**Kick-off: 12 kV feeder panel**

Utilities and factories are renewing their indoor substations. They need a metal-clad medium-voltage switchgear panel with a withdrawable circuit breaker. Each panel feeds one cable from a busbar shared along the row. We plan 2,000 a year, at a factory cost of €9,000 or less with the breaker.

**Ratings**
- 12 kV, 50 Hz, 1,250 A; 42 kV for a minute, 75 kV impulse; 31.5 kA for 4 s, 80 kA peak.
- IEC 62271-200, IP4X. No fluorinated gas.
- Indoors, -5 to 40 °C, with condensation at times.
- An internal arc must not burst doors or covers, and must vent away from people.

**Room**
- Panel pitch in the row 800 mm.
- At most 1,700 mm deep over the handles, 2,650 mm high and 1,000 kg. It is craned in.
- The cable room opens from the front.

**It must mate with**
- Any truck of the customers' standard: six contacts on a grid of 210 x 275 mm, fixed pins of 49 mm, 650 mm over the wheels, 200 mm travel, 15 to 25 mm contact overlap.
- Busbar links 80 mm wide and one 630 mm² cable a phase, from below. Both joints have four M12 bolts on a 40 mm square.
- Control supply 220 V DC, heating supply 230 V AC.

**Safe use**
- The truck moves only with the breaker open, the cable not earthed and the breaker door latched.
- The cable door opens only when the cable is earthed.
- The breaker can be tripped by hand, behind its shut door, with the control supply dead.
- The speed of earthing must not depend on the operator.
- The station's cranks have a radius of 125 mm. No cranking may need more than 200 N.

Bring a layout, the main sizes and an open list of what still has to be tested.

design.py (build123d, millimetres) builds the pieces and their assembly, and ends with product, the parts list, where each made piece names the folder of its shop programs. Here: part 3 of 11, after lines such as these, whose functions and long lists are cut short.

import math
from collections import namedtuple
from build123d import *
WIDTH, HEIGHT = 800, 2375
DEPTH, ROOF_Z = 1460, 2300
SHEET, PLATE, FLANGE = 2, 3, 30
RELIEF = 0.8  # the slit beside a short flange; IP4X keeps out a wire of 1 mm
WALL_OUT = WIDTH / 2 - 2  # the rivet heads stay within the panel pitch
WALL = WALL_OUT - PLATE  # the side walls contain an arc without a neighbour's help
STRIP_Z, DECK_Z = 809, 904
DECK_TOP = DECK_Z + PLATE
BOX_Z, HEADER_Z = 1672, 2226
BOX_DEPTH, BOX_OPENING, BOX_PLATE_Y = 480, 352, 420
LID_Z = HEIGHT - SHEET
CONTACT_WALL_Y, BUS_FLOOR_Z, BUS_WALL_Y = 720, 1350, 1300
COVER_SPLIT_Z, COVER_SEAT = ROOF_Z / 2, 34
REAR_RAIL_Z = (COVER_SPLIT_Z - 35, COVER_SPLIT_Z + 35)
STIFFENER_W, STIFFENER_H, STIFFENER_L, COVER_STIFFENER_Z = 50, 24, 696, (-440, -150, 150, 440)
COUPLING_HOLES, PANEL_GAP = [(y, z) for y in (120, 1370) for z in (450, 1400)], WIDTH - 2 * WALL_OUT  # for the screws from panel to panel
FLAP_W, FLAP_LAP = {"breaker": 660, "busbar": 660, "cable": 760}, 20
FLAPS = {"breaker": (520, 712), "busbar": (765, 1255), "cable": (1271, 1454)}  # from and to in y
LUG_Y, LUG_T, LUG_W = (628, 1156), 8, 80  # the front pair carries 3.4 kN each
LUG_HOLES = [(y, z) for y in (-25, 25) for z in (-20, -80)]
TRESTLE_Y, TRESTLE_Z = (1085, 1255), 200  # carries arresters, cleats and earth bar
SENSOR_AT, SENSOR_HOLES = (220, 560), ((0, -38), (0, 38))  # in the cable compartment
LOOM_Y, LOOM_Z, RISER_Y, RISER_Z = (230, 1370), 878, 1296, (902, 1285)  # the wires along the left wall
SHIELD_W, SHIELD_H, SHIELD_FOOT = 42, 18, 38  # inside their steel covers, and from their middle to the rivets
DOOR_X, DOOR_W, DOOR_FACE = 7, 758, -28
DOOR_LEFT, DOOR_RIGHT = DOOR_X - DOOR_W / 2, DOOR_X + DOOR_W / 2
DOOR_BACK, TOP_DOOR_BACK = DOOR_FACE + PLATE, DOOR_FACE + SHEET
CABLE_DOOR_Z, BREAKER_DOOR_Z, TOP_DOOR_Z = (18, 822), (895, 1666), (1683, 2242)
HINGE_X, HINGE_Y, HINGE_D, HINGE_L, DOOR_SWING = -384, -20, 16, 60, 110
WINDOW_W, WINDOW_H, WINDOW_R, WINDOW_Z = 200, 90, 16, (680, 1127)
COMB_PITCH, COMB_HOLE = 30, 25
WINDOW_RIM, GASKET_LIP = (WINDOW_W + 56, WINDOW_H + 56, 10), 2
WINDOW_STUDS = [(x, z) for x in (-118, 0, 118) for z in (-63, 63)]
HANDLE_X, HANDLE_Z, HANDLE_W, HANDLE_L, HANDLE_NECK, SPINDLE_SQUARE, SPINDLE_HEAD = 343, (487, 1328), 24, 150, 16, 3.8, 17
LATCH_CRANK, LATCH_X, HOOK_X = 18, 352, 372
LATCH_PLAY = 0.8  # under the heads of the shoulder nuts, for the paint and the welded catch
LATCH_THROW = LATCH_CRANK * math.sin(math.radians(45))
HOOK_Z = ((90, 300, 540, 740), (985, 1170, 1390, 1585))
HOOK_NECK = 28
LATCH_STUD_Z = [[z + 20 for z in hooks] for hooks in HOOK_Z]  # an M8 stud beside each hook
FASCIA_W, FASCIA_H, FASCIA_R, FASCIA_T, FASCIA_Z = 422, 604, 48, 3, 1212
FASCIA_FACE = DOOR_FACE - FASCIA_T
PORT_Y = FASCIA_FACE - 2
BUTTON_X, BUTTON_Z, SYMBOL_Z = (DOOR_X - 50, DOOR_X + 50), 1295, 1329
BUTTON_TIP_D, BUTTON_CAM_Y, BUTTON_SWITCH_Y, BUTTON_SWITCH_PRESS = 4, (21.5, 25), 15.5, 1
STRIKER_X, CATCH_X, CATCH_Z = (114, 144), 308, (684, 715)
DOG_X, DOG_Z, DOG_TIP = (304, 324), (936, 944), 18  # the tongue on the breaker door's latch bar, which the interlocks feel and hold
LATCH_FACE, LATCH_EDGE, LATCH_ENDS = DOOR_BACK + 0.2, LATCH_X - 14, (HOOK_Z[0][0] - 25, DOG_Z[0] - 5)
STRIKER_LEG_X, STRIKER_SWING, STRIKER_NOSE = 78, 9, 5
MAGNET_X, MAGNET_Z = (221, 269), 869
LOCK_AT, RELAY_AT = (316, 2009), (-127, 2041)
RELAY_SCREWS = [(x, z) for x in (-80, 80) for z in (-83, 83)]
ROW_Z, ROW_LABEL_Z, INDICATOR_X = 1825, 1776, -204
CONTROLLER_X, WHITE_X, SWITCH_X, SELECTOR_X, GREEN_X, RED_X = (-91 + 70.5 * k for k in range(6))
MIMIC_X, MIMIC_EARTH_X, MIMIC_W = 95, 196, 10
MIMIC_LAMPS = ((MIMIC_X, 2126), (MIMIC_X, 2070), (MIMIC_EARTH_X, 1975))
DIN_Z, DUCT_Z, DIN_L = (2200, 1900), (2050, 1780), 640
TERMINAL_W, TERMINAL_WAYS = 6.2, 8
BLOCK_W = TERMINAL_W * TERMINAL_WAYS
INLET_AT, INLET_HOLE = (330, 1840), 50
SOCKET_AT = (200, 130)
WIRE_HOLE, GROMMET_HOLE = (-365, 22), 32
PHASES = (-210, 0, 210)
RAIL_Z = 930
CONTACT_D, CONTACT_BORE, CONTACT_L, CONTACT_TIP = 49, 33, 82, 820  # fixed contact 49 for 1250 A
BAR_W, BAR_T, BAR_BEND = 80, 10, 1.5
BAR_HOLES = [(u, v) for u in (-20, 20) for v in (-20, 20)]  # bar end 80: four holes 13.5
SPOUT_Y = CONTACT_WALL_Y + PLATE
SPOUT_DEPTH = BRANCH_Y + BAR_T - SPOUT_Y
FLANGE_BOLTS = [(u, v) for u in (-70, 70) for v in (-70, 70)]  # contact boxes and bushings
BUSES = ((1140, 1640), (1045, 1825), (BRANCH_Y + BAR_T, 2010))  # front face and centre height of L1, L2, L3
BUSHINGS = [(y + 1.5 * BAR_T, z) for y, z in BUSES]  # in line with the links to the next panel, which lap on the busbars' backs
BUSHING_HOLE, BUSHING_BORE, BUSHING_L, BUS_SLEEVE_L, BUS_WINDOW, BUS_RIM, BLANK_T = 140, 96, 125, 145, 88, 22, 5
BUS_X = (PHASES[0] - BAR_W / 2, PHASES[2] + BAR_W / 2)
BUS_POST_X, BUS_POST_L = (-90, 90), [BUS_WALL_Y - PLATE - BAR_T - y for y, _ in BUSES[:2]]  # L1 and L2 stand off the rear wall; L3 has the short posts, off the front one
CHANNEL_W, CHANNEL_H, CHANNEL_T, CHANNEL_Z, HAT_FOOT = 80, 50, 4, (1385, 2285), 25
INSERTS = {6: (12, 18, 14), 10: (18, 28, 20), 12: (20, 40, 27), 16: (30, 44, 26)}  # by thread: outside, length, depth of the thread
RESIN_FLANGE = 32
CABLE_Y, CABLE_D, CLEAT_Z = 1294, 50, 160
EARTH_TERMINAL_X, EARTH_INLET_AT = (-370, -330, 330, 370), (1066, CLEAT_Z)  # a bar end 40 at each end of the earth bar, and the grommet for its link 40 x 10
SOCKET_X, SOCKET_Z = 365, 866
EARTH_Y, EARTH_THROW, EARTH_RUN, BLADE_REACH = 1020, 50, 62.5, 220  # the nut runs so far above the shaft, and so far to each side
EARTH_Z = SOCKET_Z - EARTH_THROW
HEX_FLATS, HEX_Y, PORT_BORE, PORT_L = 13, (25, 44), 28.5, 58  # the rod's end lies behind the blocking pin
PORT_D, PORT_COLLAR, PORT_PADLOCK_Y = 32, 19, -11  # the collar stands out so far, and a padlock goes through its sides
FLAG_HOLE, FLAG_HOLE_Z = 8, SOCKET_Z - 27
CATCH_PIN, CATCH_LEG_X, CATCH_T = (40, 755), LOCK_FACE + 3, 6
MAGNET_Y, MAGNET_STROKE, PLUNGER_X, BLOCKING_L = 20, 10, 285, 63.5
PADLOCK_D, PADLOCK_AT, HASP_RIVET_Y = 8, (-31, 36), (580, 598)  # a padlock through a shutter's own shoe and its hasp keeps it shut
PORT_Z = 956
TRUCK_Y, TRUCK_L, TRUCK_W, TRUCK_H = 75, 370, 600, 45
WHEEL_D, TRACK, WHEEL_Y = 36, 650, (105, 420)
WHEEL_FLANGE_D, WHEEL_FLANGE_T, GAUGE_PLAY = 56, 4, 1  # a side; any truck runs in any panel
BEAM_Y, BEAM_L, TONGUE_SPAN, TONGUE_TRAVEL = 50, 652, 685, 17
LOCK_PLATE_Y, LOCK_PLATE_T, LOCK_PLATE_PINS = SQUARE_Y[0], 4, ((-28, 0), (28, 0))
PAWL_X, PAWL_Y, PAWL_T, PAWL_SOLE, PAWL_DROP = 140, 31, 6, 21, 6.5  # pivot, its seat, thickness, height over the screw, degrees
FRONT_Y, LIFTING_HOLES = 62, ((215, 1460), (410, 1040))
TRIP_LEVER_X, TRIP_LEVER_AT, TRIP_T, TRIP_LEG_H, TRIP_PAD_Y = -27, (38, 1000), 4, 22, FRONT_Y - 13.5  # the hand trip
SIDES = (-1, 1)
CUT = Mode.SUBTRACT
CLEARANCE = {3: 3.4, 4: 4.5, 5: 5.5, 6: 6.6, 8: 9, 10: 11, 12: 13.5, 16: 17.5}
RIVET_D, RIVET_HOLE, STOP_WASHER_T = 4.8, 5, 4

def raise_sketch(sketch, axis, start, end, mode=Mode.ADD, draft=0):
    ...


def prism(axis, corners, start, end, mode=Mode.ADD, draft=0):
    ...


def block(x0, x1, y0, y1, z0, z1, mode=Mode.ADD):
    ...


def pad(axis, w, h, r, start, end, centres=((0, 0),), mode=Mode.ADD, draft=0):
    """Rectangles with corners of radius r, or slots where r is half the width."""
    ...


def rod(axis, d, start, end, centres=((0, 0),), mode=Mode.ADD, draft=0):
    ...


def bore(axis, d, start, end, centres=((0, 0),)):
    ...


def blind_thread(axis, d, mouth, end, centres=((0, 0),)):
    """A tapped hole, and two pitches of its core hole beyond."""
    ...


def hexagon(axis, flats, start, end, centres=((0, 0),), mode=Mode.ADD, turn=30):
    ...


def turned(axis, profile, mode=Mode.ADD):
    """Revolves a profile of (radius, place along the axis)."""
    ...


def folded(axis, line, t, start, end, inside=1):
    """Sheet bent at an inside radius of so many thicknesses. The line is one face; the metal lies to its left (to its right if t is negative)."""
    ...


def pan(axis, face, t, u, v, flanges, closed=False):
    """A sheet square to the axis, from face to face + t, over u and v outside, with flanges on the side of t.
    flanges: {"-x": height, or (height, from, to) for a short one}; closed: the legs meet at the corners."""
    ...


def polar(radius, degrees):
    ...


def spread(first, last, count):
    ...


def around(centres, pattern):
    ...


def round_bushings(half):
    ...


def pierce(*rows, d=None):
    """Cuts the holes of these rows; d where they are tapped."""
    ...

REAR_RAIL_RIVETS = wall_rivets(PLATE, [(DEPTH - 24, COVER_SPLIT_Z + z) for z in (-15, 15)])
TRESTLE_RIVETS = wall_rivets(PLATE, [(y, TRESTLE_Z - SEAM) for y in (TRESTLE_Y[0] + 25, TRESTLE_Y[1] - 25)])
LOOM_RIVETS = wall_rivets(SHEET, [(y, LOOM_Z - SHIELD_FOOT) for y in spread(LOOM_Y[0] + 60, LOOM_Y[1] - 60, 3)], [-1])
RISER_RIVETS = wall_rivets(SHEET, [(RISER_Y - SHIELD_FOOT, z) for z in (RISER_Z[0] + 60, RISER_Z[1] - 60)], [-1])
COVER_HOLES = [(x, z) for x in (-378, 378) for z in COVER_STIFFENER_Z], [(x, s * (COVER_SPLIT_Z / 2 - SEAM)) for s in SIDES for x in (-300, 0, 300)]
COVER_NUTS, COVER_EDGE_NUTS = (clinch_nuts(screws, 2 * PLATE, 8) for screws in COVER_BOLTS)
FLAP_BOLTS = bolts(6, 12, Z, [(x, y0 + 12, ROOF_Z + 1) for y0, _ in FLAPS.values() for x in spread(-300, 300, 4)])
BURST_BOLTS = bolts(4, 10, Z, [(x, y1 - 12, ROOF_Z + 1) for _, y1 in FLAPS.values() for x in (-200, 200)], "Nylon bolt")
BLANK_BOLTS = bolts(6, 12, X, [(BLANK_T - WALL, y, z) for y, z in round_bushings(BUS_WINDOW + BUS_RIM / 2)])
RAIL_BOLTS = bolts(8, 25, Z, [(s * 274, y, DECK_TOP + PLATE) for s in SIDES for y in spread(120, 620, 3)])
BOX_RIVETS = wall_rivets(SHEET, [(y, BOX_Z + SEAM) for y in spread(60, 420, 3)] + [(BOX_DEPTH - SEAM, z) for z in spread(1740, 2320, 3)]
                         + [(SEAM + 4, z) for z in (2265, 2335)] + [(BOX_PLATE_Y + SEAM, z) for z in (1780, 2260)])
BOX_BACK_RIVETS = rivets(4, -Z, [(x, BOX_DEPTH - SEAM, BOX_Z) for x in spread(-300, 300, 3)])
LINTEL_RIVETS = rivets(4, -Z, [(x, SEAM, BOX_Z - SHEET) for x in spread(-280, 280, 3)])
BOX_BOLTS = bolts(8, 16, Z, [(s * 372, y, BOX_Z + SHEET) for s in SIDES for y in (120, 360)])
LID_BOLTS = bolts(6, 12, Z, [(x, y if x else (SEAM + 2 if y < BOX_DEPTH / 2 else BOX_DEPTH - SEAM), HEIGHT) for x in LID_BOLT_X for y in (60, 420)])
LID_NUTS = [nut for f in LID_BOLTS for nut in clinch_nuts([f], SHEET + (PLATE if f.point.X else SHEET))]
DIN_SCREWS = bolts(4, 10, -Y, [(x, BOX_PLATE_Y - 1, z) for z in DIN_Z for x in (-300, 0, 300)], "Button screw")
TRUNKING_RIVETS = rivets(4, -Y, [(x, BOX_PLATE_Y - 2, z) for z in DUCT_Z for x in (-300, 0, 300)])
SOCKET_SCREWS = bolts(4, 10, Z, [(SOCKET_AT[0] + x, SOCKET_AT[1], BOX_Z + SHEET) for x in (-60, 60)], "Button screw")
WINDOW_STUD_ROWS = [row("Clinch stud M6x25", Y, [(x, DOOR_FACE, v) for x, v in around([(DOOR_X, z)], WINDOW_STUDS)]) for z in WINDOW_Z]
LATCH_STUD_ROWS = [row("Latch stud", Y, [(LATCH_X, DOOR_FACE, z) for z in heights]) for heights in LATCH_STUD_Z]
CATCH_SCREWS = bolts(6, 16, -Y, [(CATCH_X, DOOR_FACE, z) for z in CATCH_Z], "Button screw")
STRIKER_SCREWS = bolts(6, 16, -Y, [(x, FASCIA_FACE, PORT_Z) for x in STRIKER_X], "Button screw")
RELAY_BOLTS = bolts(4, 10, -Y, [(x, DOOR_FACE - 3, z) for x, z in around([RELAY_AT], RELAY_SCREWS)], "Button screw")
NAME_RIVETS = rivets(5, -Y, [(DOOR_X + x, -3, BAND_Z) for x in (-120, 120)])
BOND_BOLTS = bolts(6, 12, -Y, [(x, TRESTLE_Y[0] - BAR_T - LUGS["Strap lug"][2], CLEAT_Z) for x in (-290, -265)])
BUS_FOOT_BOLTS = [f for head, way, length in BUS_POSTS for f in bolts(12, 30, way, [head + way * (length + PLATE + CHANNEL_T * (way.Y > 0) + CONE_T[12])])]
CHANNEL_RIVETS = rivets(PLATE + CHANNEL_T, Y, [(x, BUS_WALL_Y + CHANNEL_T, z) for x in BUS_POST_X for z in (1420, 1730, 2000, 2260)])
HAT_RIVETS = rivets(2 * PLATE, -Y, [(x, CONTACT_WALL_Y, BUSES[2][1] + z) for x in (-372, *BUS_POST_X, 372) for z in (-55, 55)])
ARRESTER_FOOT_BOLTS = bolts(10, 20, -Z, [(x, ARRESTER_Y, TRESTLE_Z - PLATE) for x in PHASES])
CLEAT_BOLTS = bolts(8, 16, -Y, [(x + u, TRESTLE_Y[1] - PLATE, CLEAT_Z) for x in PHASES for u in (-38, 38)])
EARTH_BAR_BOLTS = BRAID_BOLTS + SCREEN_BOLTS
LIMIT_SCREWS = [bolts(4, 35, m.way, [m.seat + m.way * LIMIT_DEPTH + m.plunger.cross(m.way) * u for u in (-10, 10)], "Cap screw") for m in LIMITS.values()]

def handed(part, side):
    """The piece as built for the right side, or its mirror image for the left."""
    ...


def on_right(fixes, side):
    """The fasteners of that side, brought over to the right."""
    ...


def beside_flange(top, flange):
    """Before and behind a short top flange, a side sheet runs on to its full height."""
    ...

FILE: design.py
def relief_flap(room):
    """Arc pressure of 25 kPa at most breaks the two nylon bolts and folds the flap up along its row of slots, which lie over the roof."""
    y0, y1 = FLAPS[room]
    with BuildPart() as flap:
        side = (12, y0 + 30, y1)
        pan("z", ROOF_Z, 1, (-FLAP_W[room] / 2, FLAP_W[room] / 2), (y0, y1), {"-x": side, "+x": side})
        pad("z", 70, 2, 1, ROOF_Z, ROOF_Z + 1, [(x, y0 + 22) for x in spread(-270, 270, 7)], CUT)
        pierce(FLAP_BOLTS, BURST_BOLTS)
    return flap.part


def make_breaker_flap():
    return relief_flap("breaker")


def make_busbar_flap():
    return relief_flap("busbar")


def make_cable_flap():
    return relief_flap("cable")


def make_lifting_lug():
    """Stands through a notch in the roof; its rivets lead the load into the side wall in shear. A bolt through the small hole couples it to the next panel's."""
    half = LUG_W / 2
    with BuildPart() as lug:
        prism("x", [(-half, -95, 5), (half, -95, 5), (half, 70, 30), (-half, 70, 30)], -LUG_T, 0)
        bore("x", 26, -LUG_T, 0, [(0, 42)])
        bore("x", CLEARANCE[10], -LUG_T, 0, [(-25, 15)])
        bore("x", RIVET_HOLE, -LUG_T, 0, LUG_HOLES)
    return lug.part


def make_rear_rail():
    """The two rear covers meet on it."""
    with BuildPart() as rail:
        pan("y", DEPTH, -PLATE, (-WALL, WALL), REAR_RAIL_Z, dict.fromkeys(("-x", "+x", "-z", "+z"), 34))
        pierce(REAR_RAIL_RIVETS, COVER_EDGE_NUTS)
    return rail.part


def make_rear_cover():
    """Bolted on all four edges."""
    with BuildPart() as cover:
        half = (COVER_SPLIT_Z - RELIEF) / 2
        pan("y", 0, PLATE, (-WALL_OUT, WALL_OUT), (-half, half), dict.fromkeys(("-x", "+x", "-z", "+z"), 18))
        bore("y", CLEARANCE[8], 0, PLATE, [hole for holes in COVER_HOLES for hole in holes])
    return cover.part


def make_trestle():
    with BuildPart() as trestle:
        pan("z", TRESTLE_Z, -PLATE, (-WALL, WALL), TRESTLE_Y, {"-x": FLANGE, "+x": FLANGE, "-y": 65, "+y": 65})
        pierce(TRESTLE_RIVETS, ARRESTER_FOOT_BOLTS, CLEAT_BOLTS, EARTH_BAR_BOLTS)
        bore("y", CLEARANCE[6], TRESTLE_Y[0], TRESTLE_Y[0] + PLATE, [(f.point.X, CLEAT_Z) for f in BOND_BOLTS])
        bore("y", CLEARANCE[12], TRESTLE_Y[0], TRESTLE_Y[0] + PLATE, [(x, CLEAT_Z) for x in EARTH_TERMINAL_X])
    return trestle.part


def rail(side):
    """The wheels run on the step; the lip keeps the truck down under fault forces."""
    riser, outer, end = TRUCK_W / 2 + WHEEL_FLANGE_T + GAUGE_PLAY + PLATE, TRACK / 2 + 7, 655
    with BuildPart() as track:
        folded("y", [(260, DECK_TOP), (riser, DECK_TOP), (riser, RAIL_Z - PLATE), (outer, RAIL_Z - PLATE), (outer, RAIL_Z + 41), (outer - 20, RAIL_Z + 41)], PLATE, 10, end)
        block(300, outer, 10, TRUCK_Y + 8, RAIL_Z + 34, RAIL_Z + 41, CUT)
        block(outer - PLATE, outer, 10, TRUCK_Y + 5, RAIL_Z + 34, RAIL_Z + 52)
        block(outer - PLATE, outer, BEAM_Y + 2.2, TRUCK_Y - 2.2, PORT_Z - 11, PORT_Z + 11, CUT)  # takes the beam's tongue, and holds it down
        pierce(on_right(RAIL_BOLTS, side))
    return handed(track.part, side)


def make_left_rail():
    return rail(-1)


def make_right_rail():
    return rail(1)


def make_heater():
    with BuildPart() as heater:
        block(0, SHEET, -35, 35, -95, 95)
        block(SHEET, 10, -35, 35, -72, 72)
        pad("x", 3, 144, 0, 10, 28, [(y, 0) for y in spread(-33.5, 33.5, 7)])
        bore("x", RIVET_HOLE, 0, SHEET, [(0, -85), (0, 85)])
    return heater.part


def make_humidity_sensor():
    with BuildPart() as sensor:
        pad("x", 36, 92, 6, 0, SHEET)
        pad("x", 36, 56, 3, SHEET, 22)
        pad("x", 24, 2, 0, 18, 22, [(0, z) for z in spread(-15, 15, 6)], CUT)
        bore("x", RIVET_HOLE, 0, SHEET, SENSOR_HOLES)
    return sensor.part


def shield_section(middle):
    """An earthed cover over the wires on the left wall; it keeps an arc from them."""
    near, far = middle - SHIELD_W / 2, middle + SHIELD_W / 2
    return [(-WALL, middle - SHIELD_FOOT - 12), (-WALL, near), (SHIELD_H - WALL, near), (SHIELD_H - WALL, far), (0.5 - WALL, far)]


def make_loom_cover():
    with BuildPart() as cover:
        folded("y", shield_section(LOOM_Z), -SHEET, *LOOM_Y)
        block(-WALL, 2 * SHEET - WALL, EARTH_Y - 54, EARTH_Y + 54, EARTH_Z, LOOM_Z, CUT)  # round the earthing switch's cheek
        block(-WALL, SHIELD_H + SHEET - WALL, RISER_Y - SHIELD_W / 2, RISER_Y + SHIELD_W / 2, LOOM_Z + SHIELD_W / 2 - SHEET, DECK_Z, CUT)
        pierce(LOOM_RIVETS)
    return cover.part


def make_riser_cover():
    with BuildPart() as cover:
        folded("z", shield_section(RISER_Y), -SHEET, *RISER_Z)
        pierce(RISER_RIVETS)
    return cover.part


def grommet(hole, inside, t):
    """The sheet lies below z = 0; the tapered lip is pushed through it."""
    r, neck = inside / 2, hole / 2
    with BuildPart() as ring:
        turned("z", [(r, 2), (neck + 2.5, 2), (neck + 2.5, 0), (neck, 0), (neck, -t), (neck + 1.5, -t), (neck - 0.5, -t - 2), (r, -t - 2)])
    return ring.part


def make_wire_grommet():
    return grommet(GROMMET_HOLE, 25, SHEET)


def make_cable_grommet():
    return grommet(60, CABLE_D, PLATE)


# ======== Low-voltage box
def box_side(side):
    seat = (40, BOX_DEPTH - 40)  # of the lid
    with BuildPart() as wall:
        pan("x", WALL_OUT, -PLATE, (0, BOX_DEPTH), (BOX_Z, LID_Z), {"-y": (WALL_OUT - BOX_OPENING, BOX_Z, HEADER_Z - 0.5), "+z": (FLANGE, *seat)})
        beside_flange(LID_Z, seat)
        block(WALL, WALL_OUT, 0, 10, HEADER_Z - 0.5 + RELIEF, LID_Z)
        bore("x", INLET_HOLE, WALL, WALL_OUT, [INLET_AT])
        pierce(on_right(BOX_RIVETS + LID_NUTS, side))
    return handed(wall.part, side)


def make_left_box_side():
    return box_side(-1)


def make_right_box_side():
    return box_side(1)


def make_box_floor():
    with BuildPart() as floor:
        side = (FLANGE, 40, BOX_DEPTH - 36)
        pan("z", BOX_Z, SHEET, (-WALL, WALL), (0, BOX_DEPTH), {"-x": side, "+x": side, "-y": (24, 0.5 - BOX_OPENING, BOX_OPENING - 0.5)})
        bore("z", GROMMET_HOLE, BOX_Z, BOX_Z + SHEET, [WIRE_HOLE])
        pad("z", 90, 30, 4, BOX_Z, BOX_Z + SHEET, [SOCKET_AT], CUT)
        pierce(BOX_RIVETS, BOX_BACK_RIVETS, LINTEL_RIVETS, BOX_BOLTS, SOCKET_SCREWS)
    return floor.part


def make_box_back():
    with BuildPart() as back:
        pan("y", BOX_DEPTH, -SHEET, (-WALL, WALL), (BOX_Z + SHEET, LID_Z), dict.fromkeys(("-x", "+x", "-z", "+z"), FLANGE - 1))
        pierce(BOX_RIVETS, BOX_BACK_RIVETS, LID_NUTS)
    return back.part


def make_header():
    with BuildPart() as header:
        pan("y", 0, SHEET, (-WALL, WALL), (HEADER_Z, LID_Z), dict.fromkeys(("-x", "+x", "-z", "+z"), 34), closed=True)
        pierce(BOX_RIVETS, LID_NUTS, NAME_RIVETS)
    return header.part


def make_box_lid():
    with BuildPart() as lid:
        pad("z", 2 * WALL_OUT, BOX_DEPTH, 3, LID_Z, HEIGHT, [(0, BOX_DEPTH / 2)])
        pierce(LID_BOLTS)
    return lid.part


def make_mounting_plate():
    with BuildPart() as plate:
        pan("y", BOX_PLATE_Y, SHEET, (-WALL, WALL), (1730, 2310), {"-x": FLANGE - 1, "+x": FLANGE - 1})
        pierce(BOX_RIVETS, TRUNKING_RIVETS)
        pierce(DIN_SCREWS, d=4)
    return plate.part


def make_device_rail():
    """DIN rail 35 x 7.5."""
    with BuildPart() as hat:
        half = [(0, 13.5), (-6.5, 13.5), (-6.5, 17.5), (-7.5, 17.5), (-7.5, 12.5), (-1, 12.5)]
        prism("x", half + [(y, -z) for y, z in half[::-1]], -DIN_L / 2, DIN_L / 2)
        pad("y", 15, 5.3, 2.65, -1, 0, [(x, 0) for x in range(-300, 301, 25)], CUT)
    return hat.part


def rail_device(w, h, depth, nose, shoulder, toggle=False, wired=True):
    """A modular device with a DIN foot; z = 5.5 lies on the rail's lips."""
    with BuildPart() as device:
        pad("z", w, h, 0, 0, shoulder + 5.5)
        pad("z", w, nose, 0, 0, depth + 5.5)
        pad("z", w, 32, 0, 0, 5.5, mode=CUT)
        pad("z", w, 35.2, 0, 4.3, 5.5, mode=CUT)
        if wired:
            pad("x", 16, 8, 0, -min(w, 18) / 4, min(w, 18) / 4, [(s * h / 2, 0.55 * shoulder + 5.5) for s in SIDES], CUT)
        if toggle:
            pad("z", w - 6, 8, 1, depth + 5.5, depth + 14.5, [(0, 6)])
    return device.part


def make_rail_end_stop():
    return rail_device(9.5, 44, 30, 20, 22, wired=False)


def make_miniature_breaker():
    return rail_device(35.6, 85, 68, 45, 44, toggle=True)


def make_auxiliary_relay():
    return rail_device(27, 80, 66, 36, 28)


def make_terminal_block():
    """Feed-through terminals, bridged pole by pole."""
    ways = spread((TERMINAL_W - BLOCK_W) / 2, (BLOCK_W - TERMINAL_W) / 2, TERMINAL_WAYS)
    with BuildPart() as terminals:
        add(rail_device(BLOCK_W, 47.7, 42, 33.4, 31.5, wired=False))
        pad("z", 5, 16, 0, 19, 27, [(x, s * 24) for x in ways for s in SIDES], CUT)
        bore("z", 4, 42, 48, [(x, s * 12) for x in ways for s in SIDES])
    return terminals.part


def make_supply_inlet():
    """A closed grommet; the wall lies below z = 0. It is pierced where the control supplies or the earth link come in, or run on to the next panel."""
    r, lip = INLET_HOLE / 2, 1.5
    with BuildPart() as inlet:
        turned("z", [(0, lip), (r + 2.5, lip), (r + 2.5, 0), (r, 0), (r, -PLATE), (r + lip, -PLATE), (r - 0.3, -PLATE - 2), (r - 2 * lip, -PLATE - 2), (r - 2 * lip, 0), (0, 0)])
    return inlet.part


def make_wire_duct():
    with BuildPart() as duct:
        prism("x", [(0, -20), (0, 20), (-60, 20), (-60, 18), (-2, 18), (-2, -18), (-60, -18), (-60, -20)], -DIN_L / 2, DIN_L / 2)
        pad("z", 10, 48, 0, -20, 20, [(x, -36) for x in range(-300, 301, 30)], CUT)
        bore("y", RIVET_HOLE, -2, 0, [(x, 0) for x in (-300, 0, 300)])
    return duct.part


def make_wire_duct_lid():
    with BuildPart() as lid:
        prism("x", [(-54, -21.5), (-54, -20), (-60, -20), (-60, 20), (-54, 20), (-54, 21.5), (-61.5, 21.5), (-61.5, -21.5)], -DIN_L / 2, DIN_L / 2)
    return lid.part


def make_control_socket():
    with BuildPart() as socket:
        pad("z", 140, 50, 5, 0, -26)
        pad("z", 100, 34, 3, -10, -26, mode=CUT)
        for s in SIDES:  # sprung latches
            prism("x", [(s * y, z) for y, z in ((22.1, -26), (24.5, -26), (24.5, -56), (23, -56), (21.3, -50), (21.3, -48), (22.1, -48))], -12, 12)
        bore("z", 4, 0, -12, [(-60, 0), (60, 0)])
    return socket.part


def make_control_plug():
    with BuildPart() as plug:
        pad("z", 100, 34, 3, -10, -26)
        pad("z", 112, 44, 6, -26, -80)
        pad("z", 26, 2, 0, -48, -56, [(0, s * 22) for s in SIDES], CUT)
        rod("x", 32, -56, -72, [(0, -56)])
    return plug.part


# ======== Doors
def door_pan(heights, t):
    pan("y", DOOR_FACE, t, (DOOR_LEFT, DOOR_RIGHT), heights, dict.fromkeys(("-x", "+x", "-z", "+z"), -DOOR_FACE), closed=True)


def window_and_latch(door):
    """The studs are pressed in flush and painted over."""
    pad("y", WINDOW_W, WINDOW_H, WINDOW_R, DOOR_FACE, DOOR_BACK, [(DOOR_X, WINDOW_Z[door])], CUT)
    bore("y", 15, DOOR_FACE, DOOR_BACK, [(HANDLE_X, HANDLE_Z[door])])
    for d, studs in ((6, WINDOW_STUD_ROWS[door]), (8, LATCH_STUD_ROWS[door])):
        bore("y", d, DOOR_FACE, DOOR_BACK, [(f.point.X, f.point.Z) for f in studs])


def make_cable_door():
    with BuildPart() as door:
        door_pan(CABLE_DOOR_Z, PLATE)
        window_and_latch(0)
        pierce(CATCH_SCREWS)
    return door.part


def make_breaker_door():
    with BuildPart() as door:
        door_pan(BREAKER_DOOR_Z, PLATE)
        window_and_latch(1)
        bore("y", 22.5, DOOR_FACE, DOOR_BACK, [(x, BUTTON_Z) for x in BUTTON_X])
        bore("y", 40.5, DOOR_FACE, DOOR_BACK, [(0, PORT_Z)])
        pierce(STRIKER_SCREWS)
    return door.part


def make_top_door():
    with BuildPart() as door:
        door_pan(TOP_DOOR_Z, SHEET)
        through = (DOOR_FACE, TOP_DOOR_BACK)
        pad("y", 140, 146, 0, *through, [RELAY_AT], CUT)
        pad("y", 92, 45, 0, *through, [(INDICATOR_X, ROW_Z)], CUT)
        pad("y", 45, 45, 0, *through, [(CONTROLLER_X, ROW_Z), (SWITCH_X, ROW_Z)], CUT)  # cutout 45
        bore("y", 22.5, *through, [LOCK_AT, *((x, ROW_Z) for x in (WHITE_X, SELECTOR_X, GREEN_X, RED_X))])  # 22 mm hole
        bore("y", 6, *through, MIMIC_LAMPS)
        pierce(RELAY_BOLTS)
    return door.part


def make_door_stiffener():
    """Its toes are welded on a sheet at y = 0, which closes it into a box. Four carry the arc pressure across each door, from its hinges
    to its hooks, and four across each rear cover, from bolt to bolt.."""
    half = STIFFENER_W / 2
    with BuildPart() as channel:
        folded("x", [(0, -half), (STIFFENER_H, -half), (STIFFENER_H, half), (0, half)], PLATE, -STIFFENER_L / 2, STIFFENER_L / 2)
    return channel.part


def door_seal(heights, t):
    """Stuck inside the door's flanges."""
    w, h = DOOR_W - 2 * t, heights[1] - heights[0] - 2 * t
    with BuildPart() as seal:
        pad("y", w, h, 0, -5.2, 1.8)
        pad("y", w - 16, h - 16, 0, -5.2, 1.8, mode=CUT)
    return seal.part


def make_cable_door_seal():
    return door_seal(CABLE_DOOR_Z, PLATE)


def make_breaker_door_seal():
    return door_seal(BREAKER_DOOR_Z, PLATE)


def make_top_door_seal():
    return door_seal(TOP_DOOR_Z, SHEET)


def hinge_barrel(way, dog_from):
    """Half a barrel, and its dog: the two dogs meet when the door is wide open."""
    r, end, dog = HINGE_D / 2, way * HINGE_L / 2, (350 - DOOR_SWING) / 2
    turned("z", [(0, -2 * way), (r, -2 * way), (r, end, 3), (0, end)])
    prism("z", [(0, 0), *(polar(2 * r, dog_from + a) for a in spread(dog, 360, 5))], -2, 2, CUT)


def make_hinge_post_half():
    with BuildPart() as half:
        hinge_barrel(-1, 70)
        block(-4, 4, 0, -HINGE_Y, -26, -4)
        turned("z", [(0, -2), (4, -2), (4, 14), (3, 15), (0, 15)])
    return half.part


def make_hinge_door_half():
    with BuildPart() as half:
        hinge_barrel(1, -60)
        block(0, DOOR_LEFT - HINGE_X, -2, 6, 4, 26)
        bore("z", 8.2, -2, 17)
    return half.part


def make_window_gasket():
    with BuildPart() as gasket:
        pad("y", *WINDOW_RIM, 0, 8)
        pad("y", WINDOW_W, WINDOW_H, WINDOW_R, 0, GASKET_LIP, mode=CUT)
        pad("y", WINDOW_W + 20, WINDOW_H + 20, 6, GASKET_LIP, 8, mode=CUT)
        bore("y", 7, 0, 8, WINDOW_STUDS)
    return gasket.part


def make_window_pane():
    with BuildPart() as pane:
        pad("y", WINDOW_W + 19, WINDOW_H + 19, 6, 0, 6)
    return pane.part


def make_window_grille():
    cells = [((k - (5 + r % 2) / 2) * COMB_PITCH, (r - 1.5) * COMB_PITCH * math.sin(math.radians(60))) for r in range(4) for k in range(6 + r % 2)]
    with BuildPart() as grille:
        pad("y", *WINDOW_RIM, 0, SHEET)
        hexagon("y", COMB_HOLE, 0, SHEET, cells, CUT)
        bore("y", CLEARANCE[6], 0, SHEET, WINDOW_STUDS)
    return grille.part

def make_window_frame():
    with BuildPart() as frame:
        pad("y", *WINDOW_RIM, 0, SHEET)
        pad("y", WINDOW_W, WINDOW_H, WINDOW_R, 0, SHEET, mode=CUT)
        bore("y", CLEARANCE[6], 0, SHEET, WINDOW_STUDS)
    return frame.part


def make_handle_boss():
    with BuildPart() as boss:
        pad("y", 32, 44, 3, 0, -8, [(0, 6)])
        bore("y", 14.2, 0, -8)
    return boss.part


def make_handle_spindle():
    """Its knurled head is cast into the handle.."""
    head = SPINDLE_HEAD / 2
    with BuildPart() as spindle:
        turned("y", [(0, -25), (head - 1, -25), (head, -24), (head, -17), (7, -15.5), (7, 15), (0, 15)])
        pad("y", 9.9, 9.9, 1, 15, 15 + SPINDLE_SQUARE)
        blind_thread("y", 6, 15 + SPINDLE_SQUARE, 5)
    return spindle.part


def make_door_handle():
    """y = 0 bears on the boss; the die parts at the back of the grip."""
    middle, hub = (HANDLE_W - HANDLE_L) / 2, 10.5
    with BuildPart() as handle:
        pad("y", HANDLE_W, HANDLE_L, HANDLE_W / 2, -HANDLE_NECK, -28, [(0, middle)], draft=1.5)
        fillet(handle.faces().sort_by(Axis.Y)[0].edges(), 4)
        with BuildSketch(mode=Mode.PRIVATE) as hollow:  # cored out
            with Locations((0, middle)):
                SlotOverall(HANDLE_L - 6, HANDLE_W - 6, rotation=90)
            Circle(hub, mode=CUT)
            fillet(hollow.vertices().group_by(Axis.Y)[-1], 1.2)
        raise_sketch(hollow.sketch, "y", -HANDLE_NECK, -25, CUT, draft=2)
        fillet(handle.edges().filter_by_position(Axis.Y, -25.01, -24.99), 0.6)
        turned("y", [(0, -HANDLE_NECK), (hub, -HANDLE_NECK), (hub - 0.4, 0), (0, 0)])
        add(make_handle_spindle(), mode=CUT)
    return handle.part


def make_latch_crank():
    with BuildPart() as crank:
        prism("y", [(11, 11, 8), (-11, 11, 8), (-LATCH_THROW - 8, -LATCH_THROW + 4, 8), (-LATCH_THROW - 8, -LATCH_THROW - 8, 7), (-LATCH_THROW + 4, -LATCH_THROW - 8, 8), (11, -11, 8)], 0, 4)
        pad("y", 10, 10, 0.5, 0, 4, mode=CUT)
        bore("y", 6, 0, 4, [(-LATCH_THROW, -LATCH_THROW)])
    return crank.part


def latch_bar(door):
    """Its hooks drop behind the post's face."""
    hooks, handle, face, lift = HOOK_Z[door], HANDLE_Z[door], LATCH_FACE, 2 * LATCH_THROW
    with BuildPart() as bar:
        folded("z", [(LATCH_EDGE, face), (HOOK_X, face), (HOOK_X, -6)], PLATE, LATCH_ENDS[door], hooks[-1] + 38)
        pad("y", 44, 84, 5, face, face + PLATE, [(HANDLE_X - 8, handle - LATCH_THROW)])
        for z in hooks:
            prism("x", [(-6, z), (3.2, z), (3.2, z - 9), (6, z - 14), (18, z - 14, 2), (18, z + HOOK_NECK, 8), (-6, z + HOOK_NECK)], HOOK_X - PLATE, HOOK_X)
        pad("y", 12.3, 12.3 + lift, 6.15, face, face + PLATE, [(LATCH_X, z - LATCH_THROW) for z in LATCH_STUD_Z[door]], CUT)
        pad("y", 15, 16 + lift, 7.5, face, face + PLATE, [(HANDLE_X, handle - LATCH_THROW)], CUT)
        pad("y", 22, 6.3, 3.15, face, face + PLATE, [(HANDLE_X - 11, handle - LATCH_THROW)], CUT)
    return bar.part


def make_cable_latch_bar():
    return latch_bar(0)


def make_breaker_latch_bar():
    return latch_bar(1)


def make_latch_guide():
    with BuildPart() as guide:  # a shoulder nut
        rod("y", 12, 0, PLATE + LATCH_PLAY)
        hexagon("y", 22, PLATE + LATCH_PLAY, 11)
        bore("y", 8, 0, 11)
    return guide.part


def make_catch_guide():
    with BuildPart() as guide:  # a shoulder nut
        rod("z", 10, 0, CATCH_T + LATCH_PLAY)
        hexagon("z", 17, CATCH_T + LATCH_PLAY, 12.4)
        bore("z", 6, 0, 12.4)
    return guide.part


def make_door_catch():
    """Welded to the cable door's latch bar, it carries the stud that works the interlock's claw: the earth comes off only with the hooks down,
    and they can't be lifted until it is on again.."""
    (y, z), low, top, clear, lift = CATCH_PIN, 600, CATCH_Z[1] + 15, 0.5, 2 * LATCH_THROW
    with BuildPart() as catch:
        folded("z", [(LATCH_EDGE, LATCH_FACE), (CATCH_LEG_X, LATCH_FACE), (CATCH_LEG_X, clear)], -CATCH_T, low, top)
        prism("x", [(clear, low), (12, low, 5), (y + 13, z - 30, 30), (y + 13, z + 13, 10), (y - 13, z + 13, 10), (clear, top)], CATCH_LEG_X, CATCH_LEG_X + CATCH_T)
        pad("y", 10.6, 11 + CATCH_Z[1] - CATCH_Z[0] + lift, 5.3, LATCH_FACE, LATCH_FACE + CATCH_T, [(CATCH_X, (sum(CATCH_Z) - lift) / 2)], CUT)
        bore("x", 8, CATCH_LEG_X, CATCH_LEG_X + CATCH_T, [CATCH_PIN])
    return catch.part


def make_latch_dog():
    """Welded into the foot of the breaker door's latch bar.."""
    (left, right), back, flange = DOG_X, LATCH_FACE + PLATE, HOOK_X - PLATE
    with BuildPart() as dog:
        prism("z", [(left, LATCH_FACE), (LATCH_EDGE, LATCH_FACE), (LATCH_EDGE, back), (flange - PLATE, back), (flange, back + PLATE), (flange, -5), (right, -5, 5),
                    (right, DOG_TIP, 3), (left, DOG_TIP, 3)], *DOG_Z)
    return dog.part


def make_door_striker():
    """A lever inside the breaker door, whose fork rides on the latch dog."""
    (guide, pivot), nose, low = STRIKER_X, STRIKER_NOSE, -6
    leg, tip, reach = STRIKER_LEG_X - pivot, PAWL_Y + 2.5 - LATCH_FACE, sum(DOG_X) / 2 - pivot
    over, under, bend = DOG_Z[1] + nose - PORT_Z, DOG_Z[0] - 0.6 - nose - PORT_Z, leg + 2 * CATCH_T + 2
    with BuildPart() as striker:
        folded("z", [(bend, 0), (leg, 0), (leg, tip)], -CATCH_T, low, PAWL_SOLE)
        prism("x", [(tip - 2.5, PAWL_SOLE), (tip, PAWL_SOLE - 2.5), (tip, PAWL_SOLE)], leg, leg + CATCH_T, CUT)
        prism("y", [(bend, low), (bend, PAWL_SOLE), (10, PAWL_SOLE, 50), (reach + 7, over + 9, 4), (reach + 7, under - 9, 4), (reach - 25, under - 9, 50), (bend + 10, -14, 8)], 0, CATCH_T)
        pad("y", 28, over - under - nose, 3, 0, CATCH_T, [(reach, (over + under) / 2)], CUT)
        rod("y", 2 * nose, 0, CATCH_T, [(reach, over), (reach, under)])
        bore("y", 10.1, 0, CATCH_T)
        pad("y", 10.6, 15.5, 5.3, 0, CATCH_T, [(guide - pivot + 0.2, 2.3)], CUT)
    return striker.part


def make_fascia():
    here = lambda x, z: (x - DOOR_X, z - FASCIA_Z)
    with BuildPart() as fascia:
        pad("y", FASCIA_W, FASCIA_H, FASCIA_R, 0, -FASCIA_T)
        chamfer(fascia.faces().sort_by(Axis.Y)[0].edges(), 1.5)
        pad("y", WINDOW_W, WINDOW_H, WINDOW_R, 0, -FASCIA_T, [here(DOOR_X, WINDOW_Z[1])], CUT)
        bore("y", 22.5, 0, -FASCIA_T, [here(x, BUTTON_Z) for x in BUTTON_X])
        bore("y", 40.5, 0, -FASCIA_T, [here(0, PORT_Z)])
        bore("y", 10.7, 0, -FASCIA_T, [here(x, PORT_Z) for x in STRIKER_X])
    return fascia.part


def make_port_sleeve():
    """Guides the 28 mm socket of the racking crank; thread M40 x 1.5. The truck's lock plate shuts its inner end."""
    r, end = PORT_BORE / 2, LOCK_PLATE_Y - 0.5 - PORT_Y
    with BuildPart() as sleeve:
        turned("y", [(r, -3), (r + 1, -4), (26, -4), (28, -2), (28, 0), (20, 0), (20, 3), (18.8, 3), (18.8, 6), (20, 6), (20, 16.8), (18.8, 18), (17.5, 18), (17.5, end - 0.5), (17, end), (r, end)])
    return sleeve.part


def make_button_guide():
    with BuildPart() as guide:  # 22 mm device, thread M22 x 1.5
        turned("y", [(9.1, -5), (12.5, -5), (13.5, -4), (13.5, 0), (11, 0), (11, 2), (9.8, 2), (9.8, 5), (11, 5), (11, 12.8), (9.8, 14), (9.8, 39.5), (9.3, 40),
                     (4.1, 40), (4.1, 32), (7.5, 32), (7.5, 12), (9.1, 12)])
    return guide.part


def door_button(reach):
    """Its cone works a switch, which fires the release coil."""
    r, (root, neck, tip) = BUTTON_TIP_D / 2, (y - FASCIA_FACE for y in (*BUTTON_CAM_Y, reach))
    with BuildPart() as button:
        turned("y", [(0, -6), (8, -6), (9, -5), (9, 2), (4, 2), (4, 40), (3, 40), (3, 40.75), (4, 40.75), (4, root), (r, neck), (r, tip - 0.3), (r - 0.3, tip), (0, tip)])
    return button.part


def make_door_button():
    """In the test position its tip also pushes the breaker's own closing button."""
    return door_button(FRONT_Y - 13)


def make_door_trip_button():
    """Its tip pushes the trip lever, which opens the breaker without any supply."""
    return door_button(TRIP_PAD_Y - TRIP_T)


def make_switch_bracket():
    """Welded inside the breaker door."""
    web, leg = BUTTON_Z + 60, BUTTON_SWITCH_Y - PLATE
    with BuildPart() as bracket:
        folded("x", [(DOOR_BACK, web + FLANGE), (DOOR_BACK, web), (leg, web), (leg, BUTTON_Z + 16)], PLATE, BUTTON_X[0] - 20, BUTTON_X[1] + 20)
        pierce(*LIMIT_SCREWS[4:], d=4)
    return bracket.part


def make_earthing_port():
    """Guides the earthing crank and carries the front end of the rod; the blocking pin comes through its side. A padlock's shackle
    across its collar keeps the crank out, with the switch open or closed. Thread M32 x 1.5, for a nut inside the cable compartment."""
    r, out, floor = PORT_BORE / 2, PORT_D / 2, HEX_Y[1] + 2
    with BuildPart() as port:
        turned("y", [(r, -PORT_COLLAR), (18, -PORT_COLLAR), (19, 1 - PORT_COLLAR), (19, -1), (out, -1), (out, PORT_L - 1.2), (out - 1.2, PORT_L), (8.1, PORT_L), (8.1, floor), (r, floor)])
        bore("x", 9, -19, 0, [(MAGNET_Y, MAGNET_Z - SOCKET_Z)])
        bore("x", PADLOCK_D, -19, 19, [(PORT_PADLOCK_Y, 0)])
    return port.part


def sign(w, h, r, t, hole=0, holes=((0, 0),)):
    """A plate that lies on a face at y = 0."""
    with BuildPart() as plate:
        pad("y", w, h, r, 0, -t)
        if hole:
            bore("y", hole, 0, -t, holes)
    return plate.part


def make_header_band():
    return sign(2 * WALL, 80, 0, 2, RIVET_HOLE, [(f.point.X, 0) for f in NAME_RIVETS])


def make_name_plate():
    return sign(275, 70, 2, 1, RIVET_HOLE, [(f.point.X - DOOR_X, 0) for f in NAME_RIVETS])


def make_door_band():
    return sign(DOOR_W - 14, 74, 0, 1)


def make_rating_plate():
    return sign(138, 85, 2, 1)


def make_badge():
    return sign(130, 42, 21, 1)


def make_legend_plate():
    return sign(56, 12, 1, 1)


def make_door_tag():
    return sign(28, 8, 1, 1)


def make_port_plate():
    return sign(126, 75, 37.5, FASCIA_FACE - PORT_Y, 40.5)


def make_earthing_plate():
    with BuildPart() as plate:
        pad("y", 60, 64, 2, 0, -1, [(0, -7)])
        bore("y", PORT_D + 0.5, 0, -1)
        bore("y", FLAG_HOLE, 0, -1, [(0, FLAG_HOLE_Z - SOCKET_Z)])
    return plate.part


def make_flag_window():
    with BuildPart() as window:
        rod("y", FLAG_HOLE - 0.2, -1, PLATE)
    return window.part


def make_symbol_disc():
    with BuildPart() as disc:
        rod("y", 22, 0, -1)
    return disc.part


def make_warning_sign():
    with BuildPart() as plate:
        prism("y", [(-33, 0, 2), (33, 0, 2), (0, 57, 2)], 0, -1)
    return plate.part


def make_mimic_busbar():
    half = MIMIC_W / 2
    with BuildPart() as strip:
        block(-90, 90, 0, -1, -half, half)
        block(-half, half, 0, -1, -78, 0)
    return strip.part


def make_mimic_breaker():
    return sign(MIMIC_W, 26, 0, 1)


def make_mimic_feeder():
    half, branch = MIMIC_W / 2, MIMIC_EARTH_X - MIMIC_X
    with BuildPart() as strip:
        block(-half, half, 0, -1, -66, 48)
        block(0, branch + half, 0, -1, -half, half)
        block(branch - half, branch + half, 0, -1, -17, 0)
        prism("y", [(-14, -66), (0, -93), (14, -66)], 0, -1)
    return strip.part


def make_mimic_earth():
    with BuildPart() as strip:
        block(-MIMIC_W / 2, MIMIC_W / 2, 0, -1, 0, 19)
        prism("y", [(-21, 0), (-4, -30), (4, -30), (21, 0)], 0, -1)
        pad("y", 20, 4, 0, 0, -1, [(x, z) for x in (-11.5, 11.5) for z in (-8, -19)], CUT)
    return strip.part


# Bought devices of the top door; y = 0 is the door's face
def make_relay_case():
    with BuildPart() as relay:
        pad("y", 171, 177, 4, 0, -3)
        pad("y", 138, 144, 2, 0, 175)
        pad("y", 22, 120, 0, 175, 193, [(x, 0) for x in (-45, 0, 45)])  # terminal blocks
        bore("y", CLEARANCE[4], 0, -3, RELAY_SCREWS)
    return relay.part


def make_relay_front():
    with BuildPart() as front:
        pad("y", 153, 162, 10, -3, -18)
        fillet(front.faces().sort_by(Axis.Y)[0].edges(), 3)
        pad("y", 50, 30, 1, -16, -18, [(0, 44)], CUT)
        pad("y", 42, 35, 1, -17, -18, [(-28, -47), (28, -47)], CUT)
        rod("y", 20, -18, -20, [(49, 7)])
        pad("y", 12, 26, 4, -18, -19.5, [(0, 4)])
        rod("y", 8, -18, -19.5, [(x, z) for x in (-21, 21) for z in (5, 21)] + [(-30, -21), (34, -21)])
        rod("y", 3, -18, -19, [(x, z) for x in (-56, 0) for z in spread(-59, -35, 4)])
    return front.part


def make_relay_display():
    return sign(50, 30, 1, 2)


def make_relay_card():
    return sign(42, 35, 1, 1)


def make_voltage_indicator():
    with BuildPart() as unit:
        pad("y", 104, 54, 2, 0, -8)
        pad("y", 91, 44, 0, 0, 70)
        pad("y", 42, 36, 1, -7, -8, [(-18, 2)], CUT)
        pad("y", 38, 22, 1, -7, -8, [(25, 0)], CUT)
        pad("y", 6, 14, 0, -7, -8, [(4, 0)], CUT)
    return unit.part


def make_indicator_window():
    with BuildPart() as window:
        pad("y", 42, 36, 1, -7, -8, [(-18, 2)])
        pad("y", 38, 22, 1, -7, -8, [(25, 0)])
        pad("y", 6, 14, 0, -7, -8, [(4, 0)])
    return window.part


def make_humidity_controller():
    with BuildPart() as unit:
        pad("y", 48, 48, 1, 0, -8)
        pad("y", 44.5, 44.5, 0, 0, 70)
        pad("y", 36, 20, 1, -7.5, -8, [(0, 8)], CUT)
        rod("y", 6, -8, -9, [(x, -14) for x in (-12, 0, 12)])
    return unit.part


def retaining_clip(w, h):
    with BuildPart() as clip:
        pad("y", w + 10, h + 10, 2, 0, 10)
        pad("y", w, h, 0, 0, 10, mode=CUT)
    return clip.part


def make_square_clip():
    return retaining_clip(44.5, 44.5)


def make_wide_clip():
    return retaining_clip(91, 44)


def make_control_switch():
    with BuildPart() as unit:
        pad("y", 48, 50, 3, 0, -5)
        pad("y", 44.5, 44.5, 0, 0, 60)
        bore("y", 8.1, -5, 10)
    return unit.part


def make_control_knob():
    with BuildPart() as knob:
        turned("y", [(0, 10), (4, 10), (4, -5), (14, -5), (13, -13), (0, -13)])
        pad("y", 10, 36, 4, -7, -28, [(0, -5)])
    return knob.part


def make_selector():
    with BuildPart() as unit:  # 22 mm device
        turned("y", [(0, 50), (10, 50), (10, 16), (11, 16), (11, 0), (14.5, 0), (14.5, -8), (13, -11), (8.1, -11), (8.1, 0), (0, 0)])
    return unit.part


def make_selector_key():
    with BuildPart() as key:
        rod("y", 16, 0, -11)
        prism("y", [polar(11, a) for a in (125, 145, 305, 325)], -11, -30)
    return key.part


def make_signal_lamp():
    with BuildPart() as lamp:  # 22 mm device
        turned("y", [(0, 42), (10, 42), (10, 16), (11, 16), (11, 0), (13.5, 0), (13.5, -4), (12, -4), (12, -12, 5), (0, -12)])
    return lamp.part


def make_mimic_lamp():
    with BuildPart() as lamp:
        turned("y", [(0, 20), (2.9, 20), (2.9, 6), (3.4, SHEET), (2.95, SHEET), (2.95, 0), (4, 0), (4, -3, 2), (0, -3)])
    return lamp.part


def make_lock_housing():
    with BuildPart() as housing:
        turned("y", [(6.1, -4), (12, -4), (13.5, 0), (11, 0), (11, 31), (6.1, 31)])
    return housing.part


def make_lock_knob():
    with BuildPart() as knob:
        turned("y", [(0, -12), (10, -12), (12, -4), (6, -4), (6, 31.2), (0, 31.2)])
        prism("y", [(-5, -26, 3), (5, -26, 3), (9, 0), (5, 26, 3), (-5, 26, 3), (-9, 0)], -8, -28)
        pad("y", 8, 8, 0, 31.2, 34)
        bore("y", 6, 21, 34)
    return knob.part


def make_lock_tongue():
    with BuildPart() as tongue:
        pad("y", 58, 20, 6, 0, PLATE, [(19, 0)])
        folded("x", [(0, 6), (0, 12), (4.5, 26)], -PLATE, 22, 42)  # the ramp draws the door onto its seal
        pad("y", 8.1, 8.1, 0, 0, PLATE, mode=CUT)
    return tongue.part


def panel_nut(d, flats):
    with BuildPart() as nut:
        hexagon("y", flats, 0, 5)
        bore("y", d, 0, 5)
    return nut.part


# ======== Fixed main circuit
def insert_body(thread, axis, face, way, centres=((0, 0),), mode=CUT, length=None):
    """The outside of an insert, from the face inward that way. Its knurl and its waist anchor it in the resin."""
    d, length = INSERTS[thread][0], length or INSERTS[thread][1]
    for size, start, end, draft in ((d, 0, length - 9, 0), (d - 3, length - 9, length - 5, 0), (d, length - 5, length - 1.5, 0), (d, length - 1.5, length, 45)):
        rod(axis, size, face + way * start, face + way * end, centres, mode, draft)


def cast_insert(thread):
    """Its mouth lies on z = 0 and looks up."""
    with BuildPart() as insert:
        insert_body(thread, "z", 0, -1, mode=Mode.ADD)
        blind_thread("z", thread, 0, -INSERTS[thread][2])
    return insert.part


def make_insert():
    return cast_insert(10)


def make_contact_insert():
    return cast_insert(16)


def make_secondary_terminal():
    return cast_insert(6)


def make_contact_box():
    """y = 0 bears on the contact wall; the bar leaves through the chimney at +z."""
    seat = SPOUT_DEPTH
    sheds = [p for y in (55, 85, 115) for p in ((67, y - 5), (78, y - 3, 2), (78, y + 3, 2), (67, y + 5))]
    with BuildPart() as box:
        turned("y", [(0, -23), (70, -23, 4), (70, 0), (67, RESIN_FLANGE), *sheds, (62, seat + 50, 36), (0, seat + 50)])
        pad("y", 170, 170, 14, 0, RESIN_FLANGE)
        pad("z", 104, 32, 10, 0, 70, [(0, seat - 6)])
        turned("y", [(0, -23), (58, -23), (52, seat), (0, seat)], CUT)
        pad("z", BAR_W + 4, BAR_T + 2, 0, 0, 70, [(0, seat - 6)], CUT)
        insert_body(10, "y", 0, 1, FLANGE_BOLTS)
        insert_body(16, "y", seat, 1)
    return box.part


def make_fixed_contact():
    """Fixed contact 49; y = 0 is its tip."""
    with BuildPart() as contact:
        turned("y", [(CONTACT_BORE / 2, 0), (CONTACT_D / 2, 0, 6), (CONTACT_D / 2, CONTACT_L), (8.75, CONTACT_L), (8.75, CONTACT_L - 12), (CONTACT_BORE / 2, CONTACT_L - 12)])
    return contact.part


def make_wall_bushing():
    """x = 0 bears on the right wall, and its spigot fills the wall's hole."""
    sheds = [p for x in (-50, -75, -100) for p in ((58, x + 5), (72, x + 3, 2), (72, x - 3, 2), (58, x - 5))]
    r, spigot = BUSHING_BORE / 2, BUSHING_HOLE / 2 - 1
    with BuildPart() as bushing:
        turned("x", [(0, PLATE), (spigot, PLATE), (spigot, 0), (60, 0), *sheds, (57, -BUSHING_L, 4), (0, -BUSHING_L)])
        pad("x", 170, 170, 14, 0, -RESIN_FLANGE)
        bore("x", 2 * r, PLATE, -BUSHING_L)
        insert_body(10, "x", 0, -1, FLANGE_BOLTS)
    return bushing.part


def make_bushing_plug():
    """A sleeve, 1 mm tight in the bushing, drawn pushed home behind the end cover. To join a panel, the cover comes off, the greased sleeve is drawn
    110 mm out into the neighbour's window, and a coated link 80 x 10 x 460 is passed through it and bolted on the ends of both busbars."""
    r = BUSHING_BORE / 2 + 0.5
    with BuildPart() as plug:
        turned("x", [(0, PLATE), (r, PLATE), (r, PLATE + 6 - BUS_SLEEVE_L), (r - 2, PLATE - BUS_SLEEVE_L), (0, PLATE - BUS_SLEEVE_L)])
        rod("x", 2 * r - 10, PLATE, PLATE + 8 - BUS_SLEEVE_L, mode=CUT, draft=0.7)
        pad("x", BAR_T + 1, BAR_W + 1, 1, PLATE, PLATE - BUS_SLEEVE_L, mode=CUT)
    return plug.part


def bus_cover(x, t):
    """Aluminium, so that no eddy currents heat it."""
    prism("x", [(y, z, 8) for y, z in round_bushings(BUS_WINDOW + BUS_RIM)], x, x + t)
    bore("x", CLEARANCE[6], x, x + t, [(f.point.Y, f.point.Z) for f in BLANK_BOLTS])


def make_bushing_cover():
    """It comes off over the heads of the bushings' bolts, which stay."""
    with BuildPart() as cover:
        bus_cover(WALL_OUT, SHEET)
        bore("x", 23.5, WALL_OUT, WALL_OUT + SHEET, around(BUSHINGS, FLANGE_BOLTS))
    return cover.part


def make_blanking_plate():
    with BuildPart() as plate:
        bus_cover(-WALL, BLANK_T)
    return plate.part


def make_coupling_frame():
    """Bedded in sealant round the left wall's window, it fills the gap to the next panel. With cover and blanking plate off, the cover's
    eight screws draw the two walls onto it, and four more at the corners draw them onto spacing washers."""
    with BuildPart() as frame:
        bus_cover(-WALL_OUT, -PANEL_GAP)
        prism("x", [(y, z, 8) for y, z in round_bushings(BUS_WINDOW)], -WALL_OUT, -WALL_OUT - PANEL_GAP, CUT)
    return frame.part


def make_busbar():
    """Each end is a bar end 80, in the open and 145 from the wall, for the link to the next panel."""
    with BuildPart() as bar:
        pad("x", BAR_T, BAR_W, 1, *BUS_X, [(BAR_T / 2, 0)])
        bore("y", CLEARANCE[12], 0, BAR_T, around([(x, 0) for x in PHASES], BAR_HOLES) + [(x, 0) for x in BUS_POST_X])
    return bar.part


def busbar_post(length):
    """y = 0 bears on the bar. A peak of 80 kA puts 2.1 kN on each post, which is 14 MPa at the foot of a long one."""
    r, rim = 35, 46
    sheds = [p for y in spread(25, length - 25, round(length / 30)) for p in ((r, y - 5), (rim, y - 3, 2), (rim, y + 3, 2), (r, y + 5))]
    with BuildPart() as post:
        turned("y", [(0, 0), (r, 0, 5), *sheds, (r, length, 5), (0, length)])
        insert_body(12, "y", 0, 1)
        insert_body(12, "y", length, -1)
    return post.part


def make_busbar_post():
    return busbar_post(BUS_POST_L[0])


def make_long_busbar_post():
    return busbar_post(BUS_POST_L[1])


def make_post_channel():
    """Stands behind the busbar wall and takes the moments of two posts."""
    half, tip, web = CHANNEL_W / 2, BUS_WALL_Y + CHANNEL_H, (BUS_WALL_Y, BUS_WALL_Y + CHANNEL_T)
    with BuildPart() as channel:
        folded("z", [(-half, tip), (-half, BUS_WALL_Y), (half, BUS_WALL_Y), (half, tip)], CHANNEL_T, *CHANNEL_Z)
        bore("y", CLEARANCE[12], *web, [(0, z) for _, z in BUSES[:2]])
        bore("y", RIVET_HOLE, *web, [(0, f.point.Z) for f in on_right(CHANNEL_RIVETS, 1)])
    return channel.part


def make_post_hat():
    """Riveted across the contact wall; it carries the posts of L3."""
    half, foot, crown, z = CHANNEL_W / 2, CHANNEL_W / 2 + HAT_FOOT, BUSES[2][0] - BUS_POST_L[0], BUSES[2][1]
    side = [(SPOUT_Y + PLATE, foot), (SPOUT_Y + PLATE, half), (crown, half)]
    with BuildPart() as hat:
        folded("x", [(y, z - v) for y, v in side] + [(y, z + v) for y, v in side[::-1]], PLATE, 10 - WALL, WALL - 10)
        pierce(HAT_RIVETS, BUS_FOOT_BOLTS)
    return hat.part
